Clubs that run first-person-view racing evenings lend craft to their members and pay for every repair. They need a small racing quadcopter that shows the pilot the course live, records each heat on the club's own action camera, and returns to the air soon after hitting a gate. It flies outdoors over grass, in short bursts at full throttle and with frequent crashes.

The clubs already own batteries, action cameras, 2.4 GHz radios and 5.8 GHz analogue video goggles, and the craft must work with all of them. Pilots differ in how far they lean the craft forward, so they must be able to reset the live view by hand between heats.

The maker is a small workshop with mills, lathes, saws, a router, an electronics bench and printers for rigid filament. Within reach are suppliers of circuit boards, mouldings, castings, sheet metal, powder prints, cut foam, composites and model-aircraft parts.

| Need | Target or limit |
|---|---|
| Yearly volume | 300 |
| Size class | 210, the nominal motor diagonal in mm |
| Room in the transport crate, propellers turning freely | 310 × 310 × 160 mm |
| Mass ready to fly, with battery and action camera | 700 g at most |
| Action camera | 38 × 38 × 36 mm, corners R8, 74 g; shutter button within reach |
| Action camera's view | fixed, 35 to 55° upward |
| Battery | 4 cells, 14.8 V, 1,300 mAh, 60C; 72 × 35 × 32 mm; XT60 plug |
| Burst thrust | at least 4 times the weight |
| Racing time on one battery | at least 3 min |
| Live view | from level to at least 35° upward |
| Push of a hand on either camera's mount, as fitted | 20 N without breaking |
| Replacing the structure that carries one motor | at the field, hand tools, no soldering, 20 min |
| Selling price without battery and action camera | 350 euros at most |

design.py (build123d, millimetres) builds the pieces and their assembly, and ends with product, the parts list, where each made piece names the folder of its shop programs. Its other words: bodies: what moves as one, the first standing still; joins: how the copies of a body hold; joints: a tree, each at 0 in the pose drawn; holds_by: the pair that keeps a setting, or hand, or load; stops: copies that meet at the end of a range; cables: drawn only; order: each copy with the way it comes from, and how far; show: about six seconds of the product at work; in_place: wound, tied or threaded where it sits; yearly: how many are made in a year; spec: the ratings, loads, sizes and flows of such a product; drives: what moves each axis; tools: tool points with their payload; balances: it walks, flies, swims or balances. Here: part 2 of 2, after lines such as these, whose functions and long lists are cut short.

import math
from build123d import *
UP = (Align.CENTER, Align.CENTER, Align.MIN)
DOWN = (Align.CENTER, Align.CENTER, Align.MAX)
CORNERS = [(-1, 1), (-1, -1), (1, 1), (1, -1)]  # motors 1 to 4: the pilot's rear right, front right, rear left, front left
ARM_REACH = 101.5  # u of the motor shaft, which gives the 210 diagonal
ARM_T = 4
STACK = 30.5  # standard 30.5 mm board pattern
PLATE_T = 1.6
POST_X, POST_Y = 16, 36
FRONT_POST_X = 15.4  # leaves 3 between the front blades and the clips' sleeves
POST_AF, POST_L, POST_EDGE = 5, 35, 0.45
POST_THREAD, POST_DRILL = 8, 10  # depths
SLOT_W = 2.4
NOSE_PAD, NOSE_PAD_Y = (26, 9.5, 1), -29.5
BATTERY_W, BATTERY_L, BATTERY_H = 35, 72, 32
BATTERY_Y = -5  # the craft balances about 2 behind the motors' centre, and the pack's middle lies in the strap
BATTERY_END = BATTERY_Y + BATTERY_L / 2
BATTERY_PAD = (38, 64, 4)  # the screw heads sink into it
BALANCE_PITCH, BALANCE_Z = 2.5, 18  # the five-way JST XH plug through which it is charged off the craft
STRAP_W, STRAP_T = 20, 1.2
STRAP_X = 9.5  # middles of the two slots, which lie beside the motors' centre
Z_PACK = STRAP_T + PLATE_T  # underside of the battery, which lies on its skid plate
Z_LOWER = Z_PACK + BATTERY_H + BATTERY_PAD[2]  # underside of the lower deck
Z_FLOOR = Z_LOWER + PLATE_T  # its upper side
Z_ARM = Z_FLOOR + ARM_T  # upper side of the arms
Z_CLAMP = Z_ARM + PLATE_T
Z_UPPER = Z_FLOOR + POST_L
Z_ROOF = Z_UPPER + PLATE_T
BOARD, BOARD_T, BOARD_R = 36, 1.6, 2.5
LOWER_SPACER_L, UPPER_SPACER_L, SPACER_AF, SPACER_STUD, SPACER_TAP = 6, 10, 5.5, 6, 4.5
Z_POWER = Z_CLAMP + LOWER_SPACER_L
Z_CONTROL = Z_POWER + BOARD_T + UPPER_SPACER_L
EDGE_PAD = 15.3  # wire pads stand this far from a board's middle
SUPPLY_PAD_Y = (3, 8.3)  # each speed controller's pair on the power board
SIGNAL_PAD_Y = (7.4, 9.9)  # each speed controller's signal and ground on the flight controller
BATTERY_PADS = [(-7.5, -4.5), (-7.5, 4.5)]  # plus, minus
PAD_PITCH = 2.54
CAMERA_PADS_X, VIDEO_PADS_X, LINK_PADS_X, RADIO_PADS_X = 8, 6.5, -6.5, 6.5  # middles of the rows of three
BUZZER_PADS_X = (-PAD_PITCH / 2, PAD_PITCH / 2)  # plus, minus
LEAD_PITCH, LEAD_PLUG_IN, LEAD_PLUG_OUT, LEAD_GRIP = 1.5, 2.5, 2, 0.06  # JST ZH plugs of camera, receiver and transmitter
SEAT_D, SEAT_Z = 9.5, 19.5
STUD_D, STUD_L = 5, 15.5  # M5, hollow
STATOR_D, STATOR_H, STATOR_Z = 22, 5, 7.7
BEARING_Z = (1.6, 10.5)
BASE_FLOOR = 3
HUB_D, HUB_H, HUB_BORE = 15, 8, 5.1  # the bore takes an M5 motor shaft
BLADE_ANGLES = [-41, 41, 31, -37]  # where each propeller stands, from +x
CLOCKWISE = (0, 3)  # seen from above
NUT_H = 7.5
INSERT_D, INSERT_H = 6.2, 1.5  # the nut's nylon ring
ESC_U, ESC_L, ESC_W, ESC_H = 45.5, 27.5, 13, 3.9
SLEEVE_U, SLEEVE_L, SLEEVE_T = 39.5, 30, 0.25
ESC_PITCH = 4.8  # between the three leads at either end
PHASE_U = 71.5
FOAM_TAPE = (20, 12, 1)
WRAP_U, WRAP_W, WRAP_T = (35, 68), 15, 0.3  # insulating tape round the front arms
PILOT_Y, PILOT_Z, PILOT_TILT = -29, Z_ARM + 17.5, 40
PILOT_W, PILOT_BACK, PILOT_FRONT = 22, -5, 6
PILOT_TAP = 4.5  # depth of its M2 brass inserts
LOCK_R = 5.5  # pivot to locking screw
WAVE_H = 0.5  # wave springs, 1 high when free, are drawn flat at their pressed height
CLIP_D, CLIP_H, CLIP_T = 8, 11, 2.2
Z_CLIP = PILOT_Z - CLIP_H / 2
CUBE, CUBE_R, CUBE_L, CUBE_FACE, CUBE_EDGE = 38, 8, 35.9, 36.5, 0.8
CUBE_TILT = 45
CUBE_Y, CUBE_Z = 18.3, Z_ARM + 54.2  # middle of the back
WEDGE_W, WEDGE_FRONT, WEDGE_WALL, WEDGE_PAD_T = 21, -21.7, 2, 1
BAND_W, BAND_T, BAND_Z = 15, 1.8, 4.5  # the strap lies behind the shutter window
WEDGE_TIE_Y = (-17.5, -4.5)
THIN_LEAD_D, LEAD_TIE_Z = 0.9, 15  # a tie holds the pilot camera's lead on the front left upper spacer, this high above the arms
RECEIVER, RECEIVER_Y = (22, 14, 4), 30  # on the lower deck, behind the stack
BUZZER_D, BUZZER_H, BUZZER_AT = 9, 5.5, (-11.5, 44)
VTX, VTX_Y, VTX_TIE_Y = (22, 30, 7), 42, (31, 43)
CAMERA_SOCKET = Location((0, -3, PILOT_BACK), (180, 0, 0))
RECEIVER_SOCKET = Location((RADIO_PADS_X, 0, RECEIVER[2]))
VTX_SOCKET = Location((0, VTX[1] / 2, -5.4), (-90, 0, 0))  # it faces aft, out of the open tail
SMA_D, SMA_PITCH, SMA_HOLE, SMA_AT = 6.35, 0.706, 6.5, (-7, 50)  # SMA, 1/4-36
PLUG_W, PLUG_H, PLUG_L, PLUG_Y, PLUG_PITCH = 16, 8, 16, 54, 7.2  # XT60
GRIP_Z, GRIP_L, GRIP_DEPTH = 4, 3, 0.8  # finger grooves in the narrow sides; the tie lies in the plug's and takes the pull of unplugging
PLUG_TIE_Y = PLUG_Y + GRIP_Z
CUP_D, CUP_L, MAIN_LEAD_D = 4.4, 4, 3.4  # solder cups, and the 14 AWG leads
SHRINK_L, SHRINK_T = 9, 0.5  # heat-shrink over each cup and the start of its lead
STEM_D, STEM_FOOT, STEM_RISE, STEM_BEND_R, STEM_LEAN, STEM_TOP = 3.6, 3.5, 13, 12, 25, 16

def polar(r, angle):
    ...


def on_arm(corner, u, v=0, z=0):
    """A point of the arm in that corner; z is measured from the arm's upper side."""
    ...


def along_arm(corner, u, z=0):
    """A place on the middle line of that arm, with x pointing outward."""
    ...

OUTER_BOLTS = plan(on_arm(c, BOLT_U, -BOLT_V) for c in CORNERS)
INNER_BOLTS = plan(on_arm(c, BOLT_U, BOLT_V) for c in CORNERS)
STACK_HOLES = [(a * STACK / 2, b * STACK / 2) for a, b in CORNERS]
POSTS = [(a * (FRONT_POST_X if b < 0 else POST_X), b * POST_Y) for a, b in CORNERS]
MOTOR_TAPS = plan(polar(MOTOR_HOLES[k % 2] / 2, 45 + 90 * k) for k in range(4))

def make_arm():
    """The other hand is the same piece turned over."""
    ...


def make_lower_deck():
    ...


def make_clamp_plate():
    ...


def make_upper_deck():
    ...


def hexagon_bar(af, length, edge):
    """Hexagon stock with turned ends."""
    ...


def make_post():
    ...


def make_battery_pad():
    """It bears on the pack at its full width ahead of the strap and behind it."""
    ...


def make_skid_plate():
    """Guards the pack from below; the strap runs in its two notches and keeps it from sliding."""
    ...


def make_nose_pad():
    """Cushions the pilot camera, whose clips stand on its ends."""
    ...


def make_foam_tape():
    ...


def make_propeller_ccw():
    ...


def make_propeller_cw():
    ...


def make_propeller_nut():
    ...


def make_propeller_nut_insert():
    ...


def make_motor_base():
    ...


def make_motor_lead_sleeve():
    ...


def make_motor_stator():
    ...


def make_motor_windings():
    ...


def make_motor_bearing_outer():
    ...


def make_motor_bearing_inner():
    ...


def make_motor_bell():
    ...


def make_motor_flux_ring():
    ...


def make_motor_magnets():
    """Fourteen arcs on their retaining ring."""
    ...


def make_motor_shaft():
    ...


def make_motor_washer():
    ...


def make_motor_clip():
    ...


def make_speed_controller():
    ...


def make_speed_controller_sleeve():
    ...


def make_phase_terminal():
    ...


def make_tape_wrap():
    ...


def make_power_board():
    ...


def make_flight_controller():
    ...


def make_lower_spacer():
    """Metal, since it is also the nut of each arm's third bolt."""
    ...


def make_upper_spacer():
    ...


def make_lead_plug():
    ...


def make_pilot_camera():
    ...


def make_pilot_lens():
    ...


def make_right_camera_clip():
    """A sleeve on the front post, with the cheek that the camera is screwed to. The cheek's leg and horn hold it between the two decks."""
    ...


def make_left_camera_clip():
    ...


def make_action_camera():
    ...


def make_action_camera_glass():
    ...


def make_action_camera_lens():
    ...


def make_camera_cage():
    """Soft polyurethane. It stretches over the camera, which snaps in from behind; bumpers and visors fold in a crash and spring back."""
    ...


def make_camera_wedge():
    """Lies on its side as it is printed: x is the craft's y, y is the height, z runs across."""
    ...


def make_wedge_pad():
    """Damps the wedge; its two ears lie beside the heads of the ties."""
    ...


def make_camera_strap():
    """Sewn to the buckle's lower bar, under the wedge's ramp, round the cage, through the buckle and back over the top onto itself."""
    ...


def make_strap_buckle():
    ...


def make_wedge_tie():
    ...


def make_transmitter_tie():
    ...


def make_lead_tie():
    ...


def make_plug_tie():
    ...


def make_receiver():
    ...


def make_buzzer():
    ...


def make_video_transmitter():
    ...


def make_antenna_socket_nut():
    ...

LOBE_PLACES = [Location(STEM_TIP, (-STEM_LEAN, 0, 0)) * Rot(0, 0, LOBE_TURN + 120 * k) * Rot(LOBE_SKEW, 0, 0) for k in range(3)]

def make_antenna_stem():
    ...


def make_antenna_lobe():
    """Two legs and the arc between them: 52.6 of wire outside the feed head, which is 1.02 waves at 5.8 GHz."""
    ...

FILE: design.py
# ---------------------------------------------------------------- Battery and its plug

def make_battery():
    with BuildPart() as battery:
        Box(BATTERY_W, BATTERY_L, BATTERY_H, align=UP)
        fillet(battery.edges(), 3)
    return battery.part


def make_balance_plug():
    """JST XH, five ways. It lies against the pack's end, with its leads upward."""
    with BuildPart() as plug:
        Box(4 * BALANCE_PITCH + 3.2, 4.1, 7.5, align=(Align.CENTER, Align.MIN, Align.MAX))
        Box(4 * BALANCE_PITCH + 4.8, 4.1, 1, align=(Align.CENTER, Align.MIN, Align.MAX))
        with Locations((0, 4.1, -4.5)), GridLocations(4 * BALANCE_PITCH, 0, 2, 1):
            Box(0.8, 1.4, 6)  # keys
        with Locations((0, 2, 0), (0, 2, -7.5)), GridLocations(BALANCE_PITCH, 0, 5, 1):
            Box(1.5, 2, 4, mode=Mode.SUBTRACT)
    return plug.part


def make_battery_strap():
    """A closed loop; its 50 mm of overlap is left out"""
    with BuildPart() as strap:
        with BuildSketch(Plane.XZ) as section:
            with BuildSketch(mode=Mode.PRIVATE) as held:
                RectangleRounded(BATTERY_W, PLATE_T + BATTERY_H, 3, align=(Align.CENTER, Align.MIN))
                with Locations((0, PLATE_T + BATTERY_H)):
                    Rectangle(2 * STRAP_X - SLOT_W, BATTERY_PAD[2] + PLATE_T, align=(Align.CENTER, Align.MIN))
            offset(held.sketch, STRAP_T, mode=Mode.ADD)
            add(held.sketch, mode=Mode.SUBTRACT)
        extrude(section.sketch, amount=STRAP_W / 2, both=True)
    return strap.part


def plug_section(inset):
    """The keyed XT60 outline."""
    w, h = PLUG_W / 2 - inset, PLUG_H / 2 - inset
    with BuildSketch() as section:
        Polygon((-w, -h), (w - 2, -h), (w, -h + 2), (w, h - 2), (w - 2, h), (-w, h), align=None)
    return section.sketch


def make_battery_plug():
    """The male half, on the craft; z points toward the socket."""
    with BuildPart() as plug:
        extrude(plug_section(0), amount=PLUG_L)
        extrude(Pos(0, 0, PLUG_L / 2) * plug_section(0.9), amount=PLUG_L / 2, mode=Mode.SUBTRACT)
        with Locations((0, 0, GRIP_Z)), GridLocations(PLUG_W, 0, 2, 1):
            Box(2 * GRIP_DEPTH, PLUG_H, GRIP_L, mode=Mode.SUBTRACT)
        with GridLocations(PLUG_PITCH, 0, 2, 1):
            Cylinder(1.75, PLUG_L - 1, align=UP)  # split pins
            Cylinder(CUP_D / 2, CUP_L, align=DOWN)
    return plug.part


def make_battery_socket():
    with BuildPart() as socket:
        extrude(plug_section(0), amount=PLUG_L / 2)
        extrude(plug_section(0.9), amount=-PLUG_L / 2 + 0.3)
        with Locations((0, 0, PLUG_L / 2 - GRIP_Z)), GridLocations(PLUG_W, 0, 2, 1):
            Box(2 * GRIP_DEPTH, PLUG_H, GRIP_L, mode=Mode.SUBTRACT)
        with GridLocations(PLUG_PITCH, 0, 2, 1):
            Cylinder(1.75, PLUG_L / 2, align=DOWN, mode=Mode.SUBTRACT)
            Cylinder(CUP_D / 2, PLUG_L / 2 + CUP_L, align=UP)
    return socket.part


def make_cup_sleeve():
    """As shrunk: from the housing (z = 0) over the solder cup and on to the lead."""
    cup, wire = CUP_D / 2 + 0.02, MAIN_LEAD_D / 2 + 0.02
    inside = [(cup, 0), (cup, CUP_L + 0.2), (wire, CUP_L + 1.5), (wire, SHRINK_L)]
    with BuildPart() as sleeve:
        with BuildSketch(Plane.XZ):
            Polygon(*inside, *[(r + SHRINK_T, z) for r, z in reversed(inside)], align=None)
        revolve(axis=Axis.Z)
    return sleeve.part


# ---------------------------------------------------------------- Screws and nuts

def button_screw(length):
    """ISO 7380 M3."""
    with BuildPart() as screw:
        with BuildSketch(Plane.XZ):
            with BuildLine():
                Polyline((1.15, 1.65), (0, 1.65), (0, -length), (1.15, -length), (1.5, 0.36 - length), (1.5, 0), (2.85, 0), (2.85, 0.25))
                RadiusArc((2.85, 0.25), (1.15, 1.65), -3.2)
            make_face()
        revolve(axis=Axis.Z)
        with BuildSketch(Plane.XY.offset(1.65)):
            RegularPolygon(1, 6, major_radius=False)
        extrude(amount=-1.05, mode=Mode.SUBTRACT)
    return screw.part


def pan_screw(d, length, head_d, head_h):
    """ISO 7045."""
    with BuildPart() as screw:
        Cylinder(head_d / 2, head_h, align=UP)
        fillet(screw.edges().sort_by(Axis.Z)[-1], head_h / 2)
        Cylinder(d / 2, length, align=DOWN)
        chamfer(screw.edges().sort_by(Axis.Z)[0], d * 0.12)
        with Locations((0, 0, head_h)), PolarLocations(0, 2, 0, 180):
            Box(head_d / 2, d / 5, head_h * 0.6, align=DOWN, mode=Mode.SUBTRACT)
    return screw.part


def make_motor_screw():
    return button_screw(6)


def make_post_screw():
    return button_screw(8)


def make_frame_bolt():
    return button_screw(12)


def make_stack_bolt():
    return button_screw(10)


def make_stack_screw():
    return pan_screw(3, 6, 5.6, 2.4)


def make_camera_screw():
    return pan_screw(2, 6, 4, 1.6)


def make_camera_washer():
    """A wave spring for M2, which holds the camera's tilt by friction."""
    with BuildPart() as washer:
        Cylinder(2.5, WAVE_H, align=UP)
        Hole(1.1)
    return washer.part


def make_lock_nut():
    """ISO 10511 M3."""
    with BuildPart() as nut:
        add(hexagon_bar(5.5, 2.4, 0.4))
        with BuildSketch(Plane.XZ):
            Polygon((0, 2.4), (2.6, 2.4), (2.6, 3.4), (2.2, 4), (0, 4), align=None)
        revolve(axis=Axis.Z)
        Hole(1.5)
    return nut.part


# ---------------------------------------------------------------- Places

OVER = Rot(180, 0, 0)
ARMS = [along_arm(c, 0, -ARM_T) if c[0] == c[1] else along_arm(c, 0) * OVER for c in CORNERS]
MOTORS = [along_arm(c, ARM_REACH) for c in CORNERS]
PROPELLERS = [Location(on_arm(c, ARM_REACH, 0, SEAT_Z), (0, 0, angle)) for c, angle in zip(CORNERS, BLADE_ANGLES)]
BELLS = [Location(on_arm(c, ARM_REACH), (0, 0, angle)) for c, angle in zip(CORNERS, (32, 22, -10, 50))]
BEARINGS = [motor * Pos(0, 0, z) for motor in MOTORS for z in BEARING_Z]
Z_ESC = FOAM_TAPE[2] + SLEEVE_T
PILOT = Location((0, PILOT_Y, PILOT_Z), (90 - PILOT_TILT, 0, 0))
CHEEK_SCREWS = [PILOT * Location((side * (PILOT_W / 2 + CLIP_T), y, 0), (0, 90 * side, 0)) for side in (1, -1) for y in (0, LOCK_R)]
CAGE = Location((0, CUBE_Y, CUBE_Z), (90 - CUBE_TILT, 0, 0))
RADIO = Pos(0, RECEIVER_Y, Z_FLOOR + FOAM_TAPE[2])
VIDEO = Pos(0, VTX_Y, Z_UPPER)
LEAD_PLUGS = [PILOT * CAMERA_SOCKET, RADIO * RECEIVER_SOCKET, VIDEO * VTX_SOCKET]
STEM = Location((*SMA_AT, Z_ROOF + STEM_FOOT))
PLUG = Location((0, PLUG_Y, Z_FLOOR + PLUG_H / 2), (-90, 0, 0))
CUPS = [PLUG * end * Pos(side * PLUG_PITCH / 2, 0, 0) for end in (OVER, Pos(0, 0, 1.5 * PLUG_L)) for side in (-1, 1)]

if __name__ == "__main__":
    arm, post, foam, wrap, lead_plug = make_arm(), make_post(), make_foam_tape(), make_tape_wrap(), make_lead_plug()
    clockwise, anticlockwise, propeller_nut, insert = make_propeller_cw(), make_propeller_ccw(), make_propeller_nut(), make_propeller_nut_insert()
    base, stator, windings, outer, inner = make_motor_base(), make_motor_stator(), make_motor_windings(), make_motor_bearing_outer(), make_motor_bearing_inner()
    bell, flux_ring, magnets, shaft, washer, clip = make_motor_bell(), make_motor_flux_ring(), make_motor_magnets(), make_motor_shaft(), make_motor_washer(), make_motor_clip()
    controller, sleeve, terminal, lead_sleeve, cup_sleeve = make_speed_controller(), make_speed_controller_sleeve(), make_phase_terminal(), make_motor_lead_sleeve(), make_cup_sleeve()
    bolt, lock_nut, motor_screw, post_screw = make_frame_bolt(), make_lock_nut(), make_motor_screw(), make_post_screw()
    stack_bolt, stack_screw, camera_screw, camera_washer = make_stack_bolt(), make_stack_screw(), make_camera_screw(), make_camera_washer()
    lower_spacer, upper_spacer, wedge_tie, transmitter_tie, lobe = make_lower_spacer(), make_upper_spacer(), make_wedge_tie(), make_transmitter_tie(), make_antenna_lobe()
    assembly = Compound(children=[
        Pos(0, 0, Z_LOWER) * make_lower_deck(),  # Lower deck-1
        *[place * arm for place in ARMS],  # Arm
        Pos(0, 0, Z_ARM) * make_clamp_plate(),  # Clamp plate-1
        *[Pos(x, y, Z_CLAMP) * bolt for x, y in OUTER_BOLTS],  # Frame bolt
        *[Pos(x, y, Z_LOWER) * OVER * bolt for x, y in INNER_BOLTS],  # Frame bolt
        *[Pos(x, y, Z_LOWER) * OVER * stack_bolt for x, y in STACK_HOLES],  # Stack bolt
        *[Pos(x, y, Z_LOWER) * OVER * lock_nut for x, y in OUTER_BOLTS],  # Lock nut
        *[Pos(x, y, Z_CLAMP) * lock_nut for x, y in INNER_BOLTS],  # Lock nut
        *[Pos(x, y, Z_FLOOR) * Rot(0, 0, 30) * post for x, y in POSTS],  # Post
        *[Pos(x, y, Z_LOWER) * OVER * post_screw for x, y in POSTS],  # Post screw
        *[Pos(x, y, Z_ROOF) * post_screw for x, y in POSTS],  # Post screw
        Pos(0, 0, Z_UPPER) * make_upper_deck(),  # Upper deck-1
        *[Pos(x, y, Z_CLAMP) * lower_spacer for x, y in STACK_HOLES],  # Lower spacer
        Pos(0, 0, Z_POWER) * make_power_board(),  # Power board-1
        *[Pos(x, y, Z_POWER + BOARD_T) * upper_spacer for x, y in STACK_HOLES],  # Upper spacer
        Location((STACK / 2, -(STACK + SPACER_AF) / 2, Z_ARM + LEAD_TIE_Z), (-90, 0, 0)) * make_lead_tie(),  # Lead tie-1
        Pos(0, 0, Z_CONTROL) * make_flight_controller(),  # Flight controller-1
        *[Pos(x, y, Z_CONTROL + BOARD_T) * stack_screw for x, y in STACK_HOLES],  # Stack screw
        *[place * base for place in MOTORS],  # Motor base
        *[place * stator for place in MOTORS],  # Motor stator
        *[place * windings for place in MOTORS],  # Motor windings
        *[place * lead_sleeve for place in MOTORS],  # Motor lead sleeve
        *[place * outer for place in BEARINGS],  # Motor bearing outer
        *[place * inner for place in BEARINGS],  # Motor bearing inner
        *[place * bell for place in BELLS],  # Motor bell
        *[place * flux_ring for place in BELLS],  # Motor flux ring
        *[place * magnets for place in BELLS],  # Motor magnets
        *[place * shaft for place in BELLS],  # Motor shaft
        *[place * washer for place in BELLS],  # Motor washer
        *[place * clip for place in BELLS],  # Motor clip
        *[place * Pos(x, y, -ARM_T) * OVER * motor_screw for place in MOTORS for x, y in MOTOR_TAPS],  # Motor screw
        *[place * clockwise for k, place in enumerate(PROPELLERS) if k in CLOCKWISE],  # Propeller CW
        *[place * anticlockwise for k, place in enumerate(PROPELLERS) if k not in CLOCKWISE],  # Propeller CCW
        *[place * Pos(0, 0, HUB_H) * propeller_nut for place in PROPELLERS],  # Propeller nut
        *[place * Pos(0, 0, HUB_H) * insert for place in PROPELLERS],  # Propeller nut insert
        *[along_arm(c, ESC_U + 12) * foam for c in CORNERS],  # Foam tape
        *[along_arm(c, ESC_U, Z_ESC) * controller for c in CORNERS],  # Speed controller
        *[along_arm(c, SLEEVE_U, FOAM_TAPE[2]) * sleeve for c in CORNERS],  # Speed controller sleeve
        *[along_arm(c, PHASE_U, Z_ESC + 2.4) * Pos(0, k * ESC_PITCH, 0) * terminal for c in CORNERS for k in (-1, 0, 1)],  # Phase terminal
        *[along_arm(c, u) * wrap for c in CORNERS if c[1] < 0 for u in WRAP_U],  # Tape wrap
        Pos(0, NOSE_PAD_Y, Z_FLOOR) * make_nose_pad(),  # Nose pad-1
        PILOT * make_pilot_camera(),  # Pilot camera-1
        PILOT * make_pilot_lens(),  # Pilot lens-1
        Pos(FRONT_POST_X, -POST_Y, Z_CLIP) * make_right_camera_clip(),  # Right camera clip-1
        Pos(-FRONT_POST_X, -POST_Y, Z_CLIP) * make_left_camera_clip(),  # Left camera clip-1
        *[place * camera_washer for place in CHEEK_SCREWS],  # Camera washer
        *[place * Pos(0, 0, WAVE_H) * camera_screw for place in CHEEK_SCREWS],  # Camera screw
        Pos(0, 0, Z_ROOF) * make_wedge_pad(),  # Wedge pad-1
        Location(Plane((-WEDGE_W / 2, 0, Z_ROOF + WEDGE_PAD_T), (0, 1, 0), (1, 0, 0))) * make_camera_wedge(),  # Camera wedge-1
        *[Pos(0, y, Z_UPPER) * wedge_tie for y in WEDGE_TIE_Y],  # Wedge tie
        CAGE * make_camera_cage(),  # Camera cage-1
        CAGE * make_action_camera(),  # Action camera-1
        CAGE * make_action_camera_glass(),  # Action camera glass-1
        CAGE * make_action_camera_lens(),  # Action camera lens-1
        CAGE * Pos(0, 0, BAND_Z) * make_camera_strap(),  # Camera strap-1
        CAGE * Pos(0, 0, BAND_Z) * make_strap_buckle(),  # Strap buckle-1
        Pos(0, RECEIVER_Y, Z_FLOOR) * foam,  # Foam tape-5
        RADIO * make_receiver(),  # Receiver-1
        Pos(*BUZZER_AT, Z_FLOOR) * make_buzzer(),  # Buzzer-1
        VIDEO * make_video_transmitter(),  # Video transmitter-1
        *[place * lead_plug for place in LEAD_PLUGS],  # Lead plug
        *[Pos(0, y, Z_UPPER - VTX[2]) * transmitter_tie for y in VTX_TIE_Y],  # Transmitter tie
        Pos(*SMA_AT, Z_ROOF) * make_antenna_socket_nut(),  # Antenna socket nut-1
        STEM * make_antenna_stem(),  # Antenna stem-1
        *[STEM * place * lobe for place in LOBE_PLACES],  # Antenna lobe
        PLUG * make_battery_plug(),  # Battery plug-1
        PLUG * Pos(0, 0, PLUG_L) * make_battery_socket(),  # Battery socket-1
        *[place * cup_sleeve for place in CUPS],  # Cup sleeve
        Pos(0, PLUG_TIE_Y, Z_LOWER) * make_plug_tie(),  # Plug tie-1
        Pos(0, 0, Z_LOWER - BATTERY_PAD[2]) * make_battery_pad(),  # Battery pad-1
        Pos(0, 0, STRAP_T) * make_skid_plate(),  # Skid plate-1
        Pos(0, BATTERY_Y, Z_PACK) * make_battery(),  # Battery-1
        Pos(0, BATTERY_END, Z_PACK + BALANCE_Z) * make_balance_plug(),  # Balance plug-1
        Pos(0, 0, STRAP_T) * make_battery_strap(),  # Battery strap-1
    ])

# ---------------------------------------------------------------- Wiring

def at(x, y, z):
    """A point whose height is measured from the arms' upper side."""
    return Vector(x, y, Z_ARM + z)


def lead(d, colour, points, first="frame", carried=1):
    """A wire through the points, leaving each toward the next; the body at its first end carries so many of them."""
    ways = [(points[min(k + 1, len(points) - 1)] - p).normalized() + (p - points[max(k - 1, 0)]).normalized() if 0 < k < len(points) - 1
            else points[1] - p if k == 0 else p - points[-2] for k, p in enumerate(points)]
    return {"d": d, "finish": colour + " rubber", "through": [[first if k < carried else "frame", p, way.normalized()] for k, (p, way) in enumerate(zip(points, ways))]}


def row_of_three(x):
    return [x + k * PAD_PITCH for k in (-1, 0, 1)]


POWER_TOP, CONTROL_TOP = Z_POWER + BOARD_T - Z_ARM, Z_CONTROL + BOARD_T - Z_ARM
RED, BLACK, YELLOW = "#c8242c", "black", "#e6c619"


def plus_side(corner):
    """The side (v) of an arm on which its controller has the red lead: the right, looking outward."""
    return -corner[0] * corner[1]


def arm_wiring(c):
    wires = [lead(1.6, BLACK, [on_arm(c, *p) for p in ((PHASE_U + 0.8, k * ESC_PITCH, 4.5), (75, k * 4.2, 4.1), (78.5, k * 2.6, 2.9), (82, k * 1.65, 2.2), (86, k * 1.65, 2.15), (90.5, k * 1.65, 2.3), (94.2, k * 1.65, 4.9))]) for k in (-1, 0, 1)]
    for side, y in zip((-1, 1), SUPPLY_PAD_Y):
        way = [(ESC_U + 0.3, side * ESC_PITCH, 3), (40, side * ESC_PITCH * 0.95, 3)]
        way += [(34.5, -3.9, 4.1), (28, -3.6, 7.3), (21, -3.9, 9.8), (15, -4.6, POWER_TOP + 1.3)] if side < 0 else [(34.5, 2.8, 4.1), (29, 0.8, 7.2), (23, -0.7, 9.8), (18, -1.3, POWER_TOP + 1.3)]
        wires.append(lead(2, RED if side == plus_side(c) else BLACK, [*[on_arm(c, *p) for p in way], at(c[0] * EDGE_PAD, c[1] * y, POWER_TOP + 0.9)]))
    spine = [(ESC_U + 0.3, 0, 3.4), (41, 0, 3.6), (37.5, -0.2, 4), (34.3, -0.4, 5.4), (31.5, -0.8, 8.3), (29.3, -1.1, 11.5), (27.2, -1.3, 15), (25, -1.4, 18.2), (22.3, -1.4, 20.7), (19, -1.3, CONTROL_TOP + 1.2)]
    for side, y, colour in zip((-1, 1), SIGNAL_PAD_Y, (YELLOW, BLACK)):
        twist = [polar(side * 0.5, angle) for angle in (0, 0, 0, 0, 90, 180, 270, 360, 360, 360)]
        way = [on_arm(c, u + t.Y * 0.9, v + t.X, z + t.Y * 0.6) for (u, v, z), t in zip(spine, twist)]
        wires.append(lead(THIN_LEAD_D, colour, [*way, at(c[0] * EDGE_PAD, c[1] * y, CONTROL_TOP + 0.4)]))
    return wires


def ribbon(colours, start, way, end, first="frame"):
    """Thin wires side by side, from their ends in start, along the way (x, y, z, and the step in x and y from wire to wire), to their ends in end."""
    middle = (len(colours) - 1) / 2
    return [lead(THIN_LEAD_D, colour, [*start[k], *[at(x + (k - middle) * dx, y + (k - middle) * dy, z) for x, y, z, dx, dy in way], *end[k]], first, len(start[k])) for k, colour in enumerate(colours)]


def plug_ends(plug, order, *lengths):
    """The three wires' points at these lengths out of a lead plug."""
    return [[(plug * Pos(order * k * LEAD_PITCH, 0, LEAD_PLUG_OUT + z)).position for z in lengths] for k in (-1, 0, 1)]


def pad_ends(xs, y, *heights):
    return [[at(x, y, z) for z in heights] for x in xs]


def body_wiring():
    plug_z, half, three = Z_FLOOR + PLUG_H / 2 - Z_ARM, PLUG_PITCH / 2, (RED, BLACK, YELLOW)
    socket_y, pack_z, control_under = PLUG_Y + 1.5 * PLUG_L, Z_PACK + 7 - Z_ARM, CONTROL_TOP - BOARD_T
    loops = ([(-15, -7, 14), (-23.5, -4.5, 18), (-29, 3.5, 22), (-27, 12, 25.5), (-19, 15, 26.2), (-11, 20, 23), (-6, 27, 15), (-4, 33, 7), (-half, 38.5, 2.2)],
             [(-13.5, -0.5, 14.2), (-20.5, -0.8, 18.5), (-24.5, 4.5, 23), (-21.5, 9.5, 26.8), (-13, 11, 27.4), (-5, 17, 25), (-0.5, 25.5, 16.5), (1.5, 32.5, 7.5), (3, 38.5, 2.2)])
    wires = []
    for pad, loop, x, colour in zip(BATTERY_PADS, loops, (-half, half), (RED, BLACK)):
        wires.append(lead(MAIN_LEAD_D, colour, [at(*p) for p in ((*pad, POWER_TOP + 1.6), *loop, *[(x, PLUG_Y - y, plug_z) for y in (SHRINK_L + 1, SHRINK_L - 1, CUP_L)])]))
        own = [*[(socket_y + y, plug_z) for y in (CUP_L, SHRINK_L - 1, SHRINK_L + 1)], (socket_y + 18, -4), (socket_y + 21, -13), (socket_y + 16, -22), (socket_y + 2, -27), (BATTERY_END + 20, pack_z), (BATTERY_END, pack_z)]
        wires.append(lead(MAIN_LEAD_D, colour, [at(x, *p) for p in own]))  # the battery's own lead
    plug_top = Z_PACK + BALANCE_Z - Z_ARM
    for k in range(-2, 3):  # its balance leads
        way = ((0, 10), (4, 10.3), (7, 8), (6, 4.8), (2.6, 2.6), (2, -1))
        wires.append(lead(1.1, RED if k == -2 else BLACK, [at(k * BALANCE_PITCH, BATTERY_END + y, plug_top + z) for y, z in way]))
    # From its tie the camera's lead lies in a free loop between the two boards: 50 long, of which 40 let the nose be lifted off its posts while plugged.
    tie_x, tie_y = STACK / 2, (SPACER_AF + THIN_LEAD_D - STACK) / 2
    way = [(-0.5, -16.5, 12, -1.3, 0), (-3, -9, 16, -1, 0), (-2, -2, 16.8, -0.7, 0.7), (4, 0.5, 16.8, 0, 1), (11, -1.8, 16.6, 0.7, 0.7), (14.7, -7, 17.2, 1, 0.2), (tie_x, tie_y + 1.2, LEAD_TIE_Z + 2.5, THIN_LEAD_D, 0),
           *[(tie_x, tie_y, LEAD_TIE_Z + z, THIN_LEAD_D, 0) for z in (1.4, 0, -1.2)]]
    ends = [[at(tie_x - 1.2 + k * 0.6, tie_y, POWER_TOP + 2.3 - k * 0.8), at(x + 1.5, tie_y - 0.6, POWER_TOP + 1.6 - k * 0.6), at(x, -EDGE_PAD, POWER_TOP + 0.4)] for k, x in zip((-1, 0, 1), row_of_three(CAMERA_PADS_X))]
    wires += ribbon(three, plug_ends(LEAD_PLUGS[0], -1, 0, 1), way, ends, "pilot camera")
    for x, colour in zip(row_of_three(LINK_PADS_X), three):
        wires.append(lead(THIN_LEAD_D, colour, [at(x, y, POWER_TOP + z) for y, z in ((EDGE_PAD, 0), (13.5, 2), (10.5, 2.4), (8, 5), (10.5, 7.6), (13.5, 8), (EDGE_PAD, UPPER_SPACER_L))]))
    # The transmitter's lead is the only one to the upper deck, and is plugged in from behind once that is on.
    way = [(7, 18, 12.3, 2, 0), (10, 24, 12, 1, 0), (11, 32, 14.5, 1, 0), (7.5, 42, 19, 1, 0), (2.5, 52, 20, 1, 0), (0.3, 60, 19.8, 1.3, 0), (0, 63.5, 22.6, 1.5, 0)]
    wires += ribbon(three, pad_ends(row_of_three(VIDEO_PADS_X), EDGE_PAD, POWER_TOP, POWER_TOP + 1), way, plug_ends(LEAD_PLUGS[2], 1, 2, 0))
    way = [(RADIO_PADS_X, 18, 15.7, 2.2, 0), (RADIO_PADS_X, 23, 15.5, 1.5, 0), (RADIO_PADS_X - 0.3, 28, 13, 1.2, 0), (RADIO_PADS_X, RECEIVER_Y, 8, 1.4, 0)]
    wires += ribbon(three, pad_ends(row_of_three(RADIO_PADS_X), EDGE_PAD, control_under, control_under - 1), way, plug_ends(LEAD_PLUGS[1], 1, 2, 0))
    way = [(-0.5, 17.5, 14.5, 1.6, 0), (-3.5, 22, 10, 1, 0), (-8.5, 28, 6, 1, 0), (-11, 33.5, 3, 1, 0), (BUZZER_AT[0], 37.5, 1.7, 1, 0)]
    ends = [[at(BUZZER_AT[0] + x, BUZZER_AT[1] - BUZZER_D / 2, 0.6)] for x in (-0.5, 0.5)]
    wires += ribbon((RED, BLACK), pad_ends(BUZZER_PADS_X, EDGE_PAD, control_under, control_under - 1), way, ends)
    # The receiver's aerials pass under the power board and out to the front arms.
    starts = ([(-11, 29, -1), (-13.2, 28.2, 0.3), (-13.3, 25.6, 2.6), (-9, 21.5, 3.2), (0, 13, 3.2), (10, 3.5, 3.6), (16, -1.5, 4.8)],
              [(-11, 31, -1), (-14.2, 30, 0.3), (-15, 26, 3.2), (-11.5, 20.5, 4.6), (-10, 14, 4.2), (-12, 6, 4), (-16, -0.5, 4.8)])
    for side, start in zip((1, -1), starts):
        way = ((15.5, -5.8, 5.4), (25, -5.4, 5.2), (30.5, -7, 4.4), (35, -8.2, 2), (39, -8.6, 0.8), (44, -8.6, 0.6), (62, -8.6, 0.6))
        wires.append(lead(1.1, "grey", [*[at(*p) for p in start], *[on_arm((side, -1), *p) for p in way]]))
    return wires


def copies(name, *numbers):
    return [f"{name}-{n}" for n in numbers]


def thread(male, d, pitch, start, end):
    return {"male": male, "d": d, "pitch": pitch, "from": list(start), "to": list(end)}


def made(folder, material, finish, **more):
    return {"folder": folder, "material": material, "finish": finish, **more}


def bought(name, material, finish, grams, **more):
    return {"bought": name, "material": material, "finish": finish, "grams": grams, **more}


def put(names, way, travel):
    return {"put": names, "from": list(way), "travel": travel}


MOTOR = "brushless outrunner motor 2205, 2300 KV, 14.8 V 25 A, shaft M5"
ESC = "brushless speed controller 20 A, 30 A burst, 3 to 4 cells, in shrink sleeve"
PILOT_CAMERA = "analogue FPV camera 22 x 22, 600 lines, 12 V 0.07 A, M12 lens, M2 brass inserts"
ACTION_CAMERA = "cube action camera 38 x 38 x 36, with its own cell"
PACK = "lithium-polymer battery pack 4S 14.8 V 1300 mAh 60C, 72 x 35 x 32, with balance lead"
PROPELLER_NUT = "flanged lock nut M5, nylon insert, anodised aluminium"
BAND = "hook-and-loop strap 15 x 300 with buckle"
TIE = "cable tie 2.5 x 100, nylon, 80 N"
PROPELLER = "propeller 5045 bullnose, two blades, bore 5, balanced"
SOFT = "TPU"
# Clips: powder nylon, which is tough in a thin sleeve whichever way it is loaded
TOUGH = "PA12"
PRINTED = "PETG"
FOUR = (1, 2, 3, 4)
PROPELLER_COPIES = ["Propeller CW-1", "Propeller CCW-1", "Propeller CCW-2", "Propeller CW-2"]
ABOVE, BELOW = (0, 0, 1), (0, 0, -1)
SIGHT = Vector(0, 0, 1).rotate(Axis.X, 90 - CUBE_TILT)


def rotor_parts(n):
    return [*[f"Motor {part}-{n}" for part in ("bell", "flux ring", "magnets", "shaft", "washer", "clip")], *copies("Motor bearing inner", 2 * n - 1, 2 * n)]


def stator_parts(n):
    return [*[f"Motor {part}-{n}" for part in ("base", "stator", "windings", "lead sleeve")], *copies("Motor bearing outer", 2 * n - 1, 2 * n)]


product = {
    "name": "FPV racing quadcopter 210",
    "yearly": 300,

    "pieces": {
        "Arm": bought("arm of a 250 class quadcopter frame, 4 thick, M3 slots 16 x 19, root and third hole to drawing", "CFRP (woven carbon fibre in epoxy)", "#1c1c1e plastic", 14),
        "Lower deck": made("lower_deck", "FR4", "#e3bf08 plastic"),
        "Clamp plate": made("clamp_plate", "FR4", "#4a9a35 plastic"),
        "Upper deck": made("upper_deck", "FR4", "#e3bf08 plastic"),
        "Skid plate": made("skid_plate", "FR4", "#e3bf08 plastic"),
        "Post": made("post", "aluminium 6061-T6", "aluminium", threads=[thread(False, 3, 0.5, (0, 0, 0), (0, 0, POST_THREAD)), thread(False, 3, 0.5, (0, 0, POST_L), (0, 0, POST_L - POST_THREAD))]),
        "Propeller CW": bought(PROPELLER + ", clockwise", "PC", "#dff012 plastic", 3.5),
        "Propeller CCW": bought(PROPELLER + ", anticlockwise", "PC", "#dff012 plastic", 3.5),
        "Camera cage": made("camera_cage", SOFT, "#0a8ee8 plastic"),
        "Camera wedge": made("camera_wedge", PRINTED, "#0a62c4 plastic"),
        "Right camera clip": made("right_camera_clip", TOUGH, "#12a5cf plastic"),
        "Left camera clip": made("left_camera_clip", TOUGH, "#12a5cf plastic"),
        "Antenna lobe": made("antenna_lobe", "copper", "#dfe03a paint"),
        "Power board": made("power_board", "FR4", "green plastic"),
        "Flight controller": made("flight_controller", "FR4", "blue plastic"),
        "Battery pad": made("battery_pad", "foam", "black foam"),
        "Nose pad": made("nose_pad", "foam", "#14429c foam"),
        "Wedge pad": made("wedge_pad", "foam", "#0a62c4 foam"),
        "Foam tape": made("foam_tape", "foam", "dark grey foam"),
        "Motor base": bought(MOTOR, "aluminium 7075", "#141416 paint", 4.2, threads=[thread(False, 3, 0.5, (x, y, 0), (x, y, BASE_FLOOR)) for x, y in MOTOR_TAPS]),
        "Motor stator": bought(MOTOR, "silicon steel", "#1f7a58 paint", 6),
        "Motor windings": bought(MOTOR, "copper", "#a23c1e paint", 4.5),
        "Motor lead sleeve": bought(MOTOR, "polyolefin", "#202226 plastic", 0.04),
        "Motor bearing outer": bought(MOTOR, "bearing steel", "steel", 0.6),
        "Motor bearing inner": bought(MOTOR, "bearing steel", "steel", 0.2),
        "Motor bell": bought(MOTOR, "aluminium 7075", "#141416 paint", 1.9),
        "Motor flux ring": bought(MOTOR, "steel", "#141416 paint", 5.4),
        "Motor magnets": bought(MOTOR, "neodymium", "steel", 4),
        "Motor shaft": bought(MOTOR, "steel", "steel", 2.5, threads=[thread(True, STUD_D, 0.8, (0, 0, SEAT_Z + HUB_H - 2), (0, 0, SEAT_Z + STUD_L))]),
        "Motor washer": bought(MOTOR, "brass", "brass", 0.02),
        "Motor clip": bought(MOTOR, "spring steel", "blackened steel", 0.08),
        "Propeller nut": bought(PROPELLER_NUT, "aluminium", "#e0902c paint", 0.8, threads=[thread(False, STUD_D, 0.8, (0, 0, 0), (0, 0, NUT_H - INSERT_H))]),
        "Propeller nut insert": bought(PROPELLER_NUT, "nylon", "#b8bcc4 plastic", 0.02),
        "Speed controller": bought(ESC, "FR4 and aluminium", "#1a1a1c plastic", 3.6),
        "Speed controller sleeve": bought(ESC, "PVC", "clear", 0.3),
        "Phase terminal": bought(ESC, "tin", "chrome", 0.07),
        "Tape wrap": bought("PVC insulating tape 15 wide, two turns", "PVC", "#202226 plastic", 0.3, flexible=True),
        "Pilot camera": bought(PILOT_CAMERA, "ABS", "#151517 plastic", 11, threads=[thread(False, 2, 0.4, (s * PILOT_W / 2, y, 0), (s * (PILOT_W / 2 - PILOT_TAP), y, 0)) for s in (-1, 1) for y in (0, LOCK_R)]),
        "Pilot lens": bought(PILOT_CAMERA, "glass", "#030305 paint", 1),
        "Action camera": bought(ACTION_CAMERA, "PC", "#1d2027 plastic", 72.5),
        "Action camera glass": bought(ACTION_CAMERA, "glass", "#414b60 paint", 1.2),
        "Action camera lens": bought(ACTION_CAMERA, "glass", "#222a3a paint", 0.3),
        "Camera strap": bought(BAND, "fabric", "#b9b81e fabric", 3),
        "Strap buckle": bought(BAND, "acetal", "#20242c plastic", 1.3),
        "Battery strap": bought("hook-and-loop strap 20 x 200", "fabric", "black fabric", 2.5),
        "Battery": bought(PACK, "lithium polymer", "#17191a plastic", 150),
        "Balance plug": bought(PACK, "nylon", "white plastic", 0.5),
        "Battery plug": bought("XT60 plug, male, 60 A", "nylon and brass", "#e8b010 plastic", 3.4),
        "Battery socket": bought("XT60 socket, female, 60 A", "nylon and brass", "#e8b010 plastic", 3.4),
        "Cup sleeve": bought("adhesive-lined heat-shrink tube 6 to 2, 10 long", "polyolefin", "black plastic", 0.1, flexible=True),
        "Receiver": bought("radio receiver module 2.4 GHz with telemetry, two-way serial port on one wire, 5 V 0.1 A", "FR4", "#2a2d30 plastic", 2.5),
        "Buzzer": bought("active buzzer 9 x 5.5 with leads, self-adhesive, 5 V 0.03 A, 85 dB", "PPO", "black plastic", 0.8),
        "Video transmitter": bought("video transmitter module 5.8 GHz 200 mW, 12 V 0.2 A, SMA socket", "FR4 and tinplate", "zinc steel", 8,
                                    threads=[thread(True, SMA_D, SMA_PITCH, (SMA_AT[0], SMA_AT[1] - VTX_Y, 0), (SMA_AT[0], SMA_AT[1] - VTX_Y, PLATE_T + STEM_FOOT + 4.5))]),
        "Antenna socket nut": bought("SMA panel nut 1/4-36", "brass", "brass", 0.4, threads=[thread(False, SMA_D, SMA_PITCH, (0, 0, 0), (0, 0, 2))]),
        "Antenna stem": bought("semi-rigid coaxial stem RG402 with SMA plug and feed head, drilled to drawing", "copper and PTFE", "zinc steel", 4.5, threads=[thread(False, SMA_D, SMA_PITCH, (0, 0, 0), (0, 0, 4.5))]),
        "Wedge tie": bought(TIE, "pa66", "black plastic", 0.3, flexible=True),
        "Transmitter tie": bought(TIE, "pa66", "black plastic", 0.3, flexible=True),
        "Lead tie": bought(TIE, "pa66", "black plastic", 0.2, flexible=True),
        "Plug tie": bought(TIE, "pa66", "black plastic", 0.3, flexible=True),
        "Lead plug": bought("JST ZH plug, three ways, 1.5 pitch", "nylon", "white plastic", 0.1),
        "Lower spacer": bought("aluminium hexagon standoff M3 x 6 + 6, male-female", "aluminium", "aluminium", 0.45,
                               threads=[thread(False, 3, 0.5, (0, 0, 0), (0, 0, SPACER_TAP)), thread(True, 3, 0.5, (0, 0, LOWER_SPACER_L), (0, 0, LOWER_SPACER_L + SPACER_STUD))]),
        # The nylon spacers carry only the flight controller, 1.5 diameters deep at each end.
        "Upper spacer": bought("nylon hexagon standoff M3 x 10, female-female", "nylon", "black plastic", 0.25, threads=[thread(False, 3, 0.5, (0, 0, 0), (0, 0, UPPER_SPACER_L))]),
        "Stack screw": {"bought": "ISO7045 M3x6", "material": "nylon", "finish": "black plastic", "grams": 0.1},
        "Stack bolt": {"bought": "ISO7380 M3x10", "finish": "blackened steel"},
        "Frame bolt": {"bought": "ISO7380 M3x12", "finish": "blackened steel"},
        "Post screw": {"bought": "ISO7380 M3x8", "finish": "blackened steel"},
        "Motor screw": {"bought": "ISO7380 M3x6", "finish": "blackened steel"},
        "Camera screw": {"bought": "ISO7045 M2x6", "finish": "blackened steel"},
        "Camera washer": bought("light wave spring washer 2.2 x 5, free height 1, 25 N at 0.5", "spring steel", "blackened steel", 0.02),
        "Lock nut": {"bought": "ISO10511 M3", "finish": "zinc steel"},
    },
    "bodies": {
        "frame": ["Lower deck-1"],
        **{f"rotor {n}": [*rotor_parts(n), PROPELLER_COPIES[n - 1], f"Propeller nut-{n}", f"Propeller nut insert-{n}"] for n in FOUR},
        "pilot camera": ["Pilot camera-1", "Pilot lens-1", "Lead plug-1", *copies("Camera screw", *FOUR), *copies("Camera washer", *FOUR)],
    },
    # Stack bolts, motor screws and post screws are set with thread locker, which is not listed as a join
    "joins": [
        *[[f"Foam tape-{n}", other, "glue"] for n in FOUR for other in (f"Arm-{n}", f"Speed controller sleeve-{n}")],
        ["Foam tape-5", "Lower deck-1", "glue"], ["Foam tape-5", "Receiver-1", "glue"], ["Buzzer-1", "Lower deck-1", "glue"],
        *[[f"Tape wrap-{k + 1}", f"Arm-{n}", "glue"] for k, n in enumerate((2, 2, 4, 4))],
        *[[f"Cup sleeve-{n}", "Battery plug-1" if n < 3 else "Battery socket-1", "glue"] for n in FOUR],
        ["Wedge pad-1", "Camera wedge-1", "glue"], ["Battery pad-1", "Lower deck-1", "glue"], ["Nose pad-1", "Lower deck-1", "glue"],
        *[[f"Wedge tie-{n}", other, "tie"] for n in (1, 2) for other in ("Camera wedge-1", "Upper deck-1")],
        *[[f"Transmitter tie-{n}", other, "tie"] for n in (1, 2) for other in ("Video transmitter-1", "Upper deck-1")],
        ["Plug tie-1", "Battery plug-1", "tie"], ["Plug tie-1", "Lower deck-1", "tie"], ["Lead tie-1", "Upper spacer-4", "tie"],
        ["Action camera-1", "Camera cage-1", "snap"], ["Camera strap-1", "Camera cage-1", "tie"], ["Camera strap-1", "Camera wedge-1", "tie"],
        ["Battery strap-1", "Battery-1", "tie"], ["Battery strap-1", "Lower deck-1", "tie"], ["Battery strap-1", "Skid plate-1", "tie"],
        # The plugs hold by their sprung contacts, and come out by hand
        ["Battery socket-1", "Battery plug-1", "press"],
        ["Lead plug-1", "Pilot camera-1", "press"], ["Lead plug-2", "Receiver-1", "press"], ["Lead plug-3", "Video transmitter-1", "press"],
        *[[f"Motor shaft-{n}", f"Motor bell-{n}", "press"] for n in FOUR],
        *[[f"Propeller nut insert-{n}", f"Propeller nut-{n}", "crimp"] for n in FOUR],
        # The cover glass is sealed under a screwed frame, and the lens lies behind it
        ["Action camera glass-1", "Action camera-1", "glue"], ["Action camera lens-1", "Action camera-1", "glue"],
        *[[f"Antenna lobe-{n}", "Antenna stem-1", "solder"] for n in (1, 2, 3)],
    ],
    "joints": [
        *[{"name": f"motor {k + 1}", "type": "hinge", "on": "frame", "moves": f"rotor {k + 1}", "at": on_arm(c, ARM_REACH, 0, STATOR_Z), "axis": [0, 0, -1 if k in CLOCKWISE else 1]} for k, c in enumerate(CORNERS)],
        {"name": "camera tilt", "type": "hinge", "on": "frame", "moves": "pilot camera", "at": [0, PILOT_Y, PILOT_Z], "axis": [1, 0, 0], "range": [0, PILOT_TILT], "holds_by": ["Camera washer-2", "Right camera clip-1"]},
    ],
    "stops": [{"joint": "camera tilt", "at": end, "between": ["Camera screw-2", "Right camera clip-1"]} for end in (0, PILOT_TILT)],
    # 2300 KV is 0.00415 N m an ampere: 19.5 A by the throttle limit, less 1.6 A idle; 34,000 rpm unloaded on 14.8 V
    "drives": [{"joint": f"motor {n}", "by": [f"Motor base-{n}", f"Motor bell-{n}"], "rated": 0.074, "peak": 0.074, "speed": 204000, "brake": False} for n in FOUR],
    "tools": [{"on": "Camera cage-1", "at": (CAGE * Pos(0, 0, CUBE_L / 2)).position, "payload_kg": 0.074}],
    "balances": True,  # it flies
    # Rails
    #   Battery, 14.8 V (16.8 full), 78 A in bursts: pack, XT60 and the 14 AWG pair to the power board; from there an 18 AWG pair to each speed controller, 19.5 A at most by the throttle limit.
    #     As on every racer the pack has no protection circuit and this rail no fuse: the flight controller reads the voltage, sends it to the pilot's radio through the receiver,
    #     and sounds the buzzer from 3.5 V a cell.
    #   Fused, 2 A: from the battery rail to the voltage sense wire and, through a diode that keeps USB power from the motors, to both converters.
    #   5 V, 1 A: step-down converter on the power board, by the link wires to the flight controller and on to the receiver and the buzzer.
    #   12 V, 0.5 A: second converter on the power board, to the pilot camera and the video transmitter.
    #   3.3 V, 0.15 A: regulator on the flight controller, for its processor and gyro.
    # Motors 1 to 4: three 20 AWG phase leads each from the speed controller on that arm, which brakes the rotor and senses its position;
    #   a twisted signal and ground pair from a timer output of the flight controller.
    # Sensors: gyro and accelerometer on the flight controller; battery voltage by the third link wire; video from the camera through the power board to the transmitter.
    # Buzzer: a pair from a transistor on the flight controller; it also sounds when the signal is lost, so that the craft can be found.
    # Stop: the disarm switch of the radio, or loss of signal, ends the pulses to all four controllers; the XT60 isolates the battery.
    # Motor, controller and link wires are soldered at both ends; camera, receiver and transmitter are plugged.
    "cables": [*[wire for c in CORNERS for wire in arm_wiring(c)], *body_wiring()],
    "order": [
        {"put": ["Lower deck-1"]},
        put(copies("Arm", *FOUR), ABOVE, 10),
        put(["Clamp plate-1"], ABOVE, 10),
        put(copies("Frame bolt", *FOUR), ABOVE, 20),
        put(copies("Lock nut", *FOUR), BELOW, 10),
        put(copies("Frame bolt", 5, 6, 7, 8) + copies("Stack bolt", *FOUR), BELOW, 20),
        put(copies("Lock nut", 5, 6, 7, 8), ABOVE, 10),
        put(copies("Lower spacer", *FOUR), ABOVE, 10),
        *[put(stator_parts(n) + rotor_parts(n), ABOVE, 15) for n in FOUR],
        put(copies("Motor screw", *range(1, 17)), BELOW, 15),  # they enter 2 of the 2.4 that the motor's maker allows
        put(["Battery pad-1"], BELOW, 10),
        {"put": ["Battery strap-1"], "in_place": "threaded"},  # while the clamp plate's centre hole is still open
        put(copies("Foam tape", *FOUR, 5), ABOVE, 10),
        put(["Receiver-1", "Buzzer-1"], ABOVE, 10),
        # The heavy leads are soldered to the power board beforehand, on a hot plate, and the controllers and the XT60 follow it in on their leads.
        {"group": "main plug", "steps": [{"put": ["Battery plug-1"]}, put(copies("Cup sleeve", 1, 2), (0, -1, 0), 10)]},
        put(["Power board-1"], ABOVE, 15),
        *[put([f"Speed controller-{n}", f"Speed controller sleeve-{n}", *copies("Phase terminal", 3 * n - 2, 3 * n - 1, 3 * n)], ABOVE, 15) for n in FOUR],
        put(["@main plug"], ABOVE, 15),
        {"put": ["Plug tie-1"], "in_place": "tied"},
        {"put": copies("Tape wrap", *FOUR), "in_place": "wound"},
        put(copies("Upper spacer", *FOUR), ABOVE, 10),
        {"put": ["Lead tie-1"], "in_place": "tied"},
        put(["Flight controller-1"], ABOVE, 10),
        put(copies("Stack screw", *FOUR), ABOVE, 10),
        put(["Lead plug-2"], ABOVE, 4),
        put(["Nose pad-1"], ABOVE, 10),
        put(copies("Post", *FOUR), ABOVE, 10),
        put(copies("Post screw", *FOUR), BELOW, 15),
        {"group": "nose", "steps": [
            {"put": ["Pilot camera-1", "Pilot lens-1"]},
            put(["Lead plug-1"], Vector(0, 0, -1).rotate(Axis.X, 90 - PILOT_TILT), 4),
            put(["Right camera clip-1"], (1, 0, 0), 10), put(copies("Camera washer", 1, 2), (1, 0, 0), 10), put(copies("Camera screw", 1, 2), (1, 0, 0), 10),
            put(["Left camera clip-1"], (-1, 0, 0), 10), put(copies("Camera washer", 3, 4), (-1, 0, 0), 10), put(copies("Camera screw", 3, 4), (-1, 0, 0), 10)]},
        put(["@nose"], ABOVE, 35),
        {"group": "roof", "steps": [
            {"put": ["Upper deck-1"]},
            put(["Video transmitter-1"], BELOW, 15), put(["Antenna socket nut-1"], ABOVE, 12),
            {"put": copies("Transmitter tie", 1, 2), "in_place": "tied"},
            put(["Wedge pad-1"], ABOVE, 10), put(["Camera wedge-1"], ABOVE, 10),
            {"put": copies("Wedge tie", 1, 2), "in_place": "tied"}]},
        put(["@roof"], ABOVE, 25),
        put(copies("Post screw", 5, 6, 7, 8), ABOVE, 15),
        put(["Lead plug-3"], (0, 1, 0), 4),
        {"group": "payload", "steps": [{"put": ["Camera cage-1"]}, put(["Action camera-1", "Action camera glass-1", "Action camera lens-1"], -SIGHT, 45)]},
        {"put": ["@payload"], "path": [SIGHT.rotate(Axis.X, -90) * 4, SIGHT * 45]},
        put(["Strap buckle-1"], (-1, 0, 0), 15),
        {"put": ["Camera strap-1"], "in_place": "wound"},
        {"group": "antenna", "steps": [{"put": ["Antenna stem-1"]}, *[{"put": [f"Antenna lobe-{n}"], "in_place": "opened"} for n in (1, 2, 3)]]},
        put(["@antenna"], ABOVE, 15),
        {"put": ["Skid plate-1"], "path": [Vector(0, 0, 4), Vector(0, -85, 4)]},  # into the strap from the front, then down until its notches hold the strap
        put(["Battery-1", "Balance plug-1"], (0, -1, 0), 85),  # into its strap, which is then drawn tight
        {"group": "pack plug", "steps": [{"put": ["Battery socket-1"]}, put(copies("Cup sleeve", 3, 4), (0, 1, 0), 10)]},
        put(["@pack plug"], (0, 1, 0), 15),
        put(PROPELLER_COPIES, ABOVE, 20),
        *[put([f"Propeller nut-{n}", f"Propeller nut insert-{n}"], ABOVE, 12) for n in FOUR],
    ],
    "show": [
        {"move": {"camera tilt": PILOT_TILT}, "seconds": 0.8},
        {"move": {"camera tilt": 0}, "seconds": 0.8},
        {"move": {f"motor {n}": 720 for n in FOUR}, "seconds": 1.5},
        {"move": {f"motor {n}": 4320 for n in FOUR}, "seconds": 3, "steady": True},
    ],
    "spec": {
        "grams": 622,
        "volts": 14.8,
        "loads": [{"on": f"Motor base-{k + 1}", "newtons": 9.5, "way": ABOVE, "at": on_arm(c, ARM_REACH, 0, BASE_FLOOR)} for k, c in enumerate(CORNERS)],  # thrust in a burst, with a reserve; at the limit of 19.5 A it is about 6.1 N
    },
}
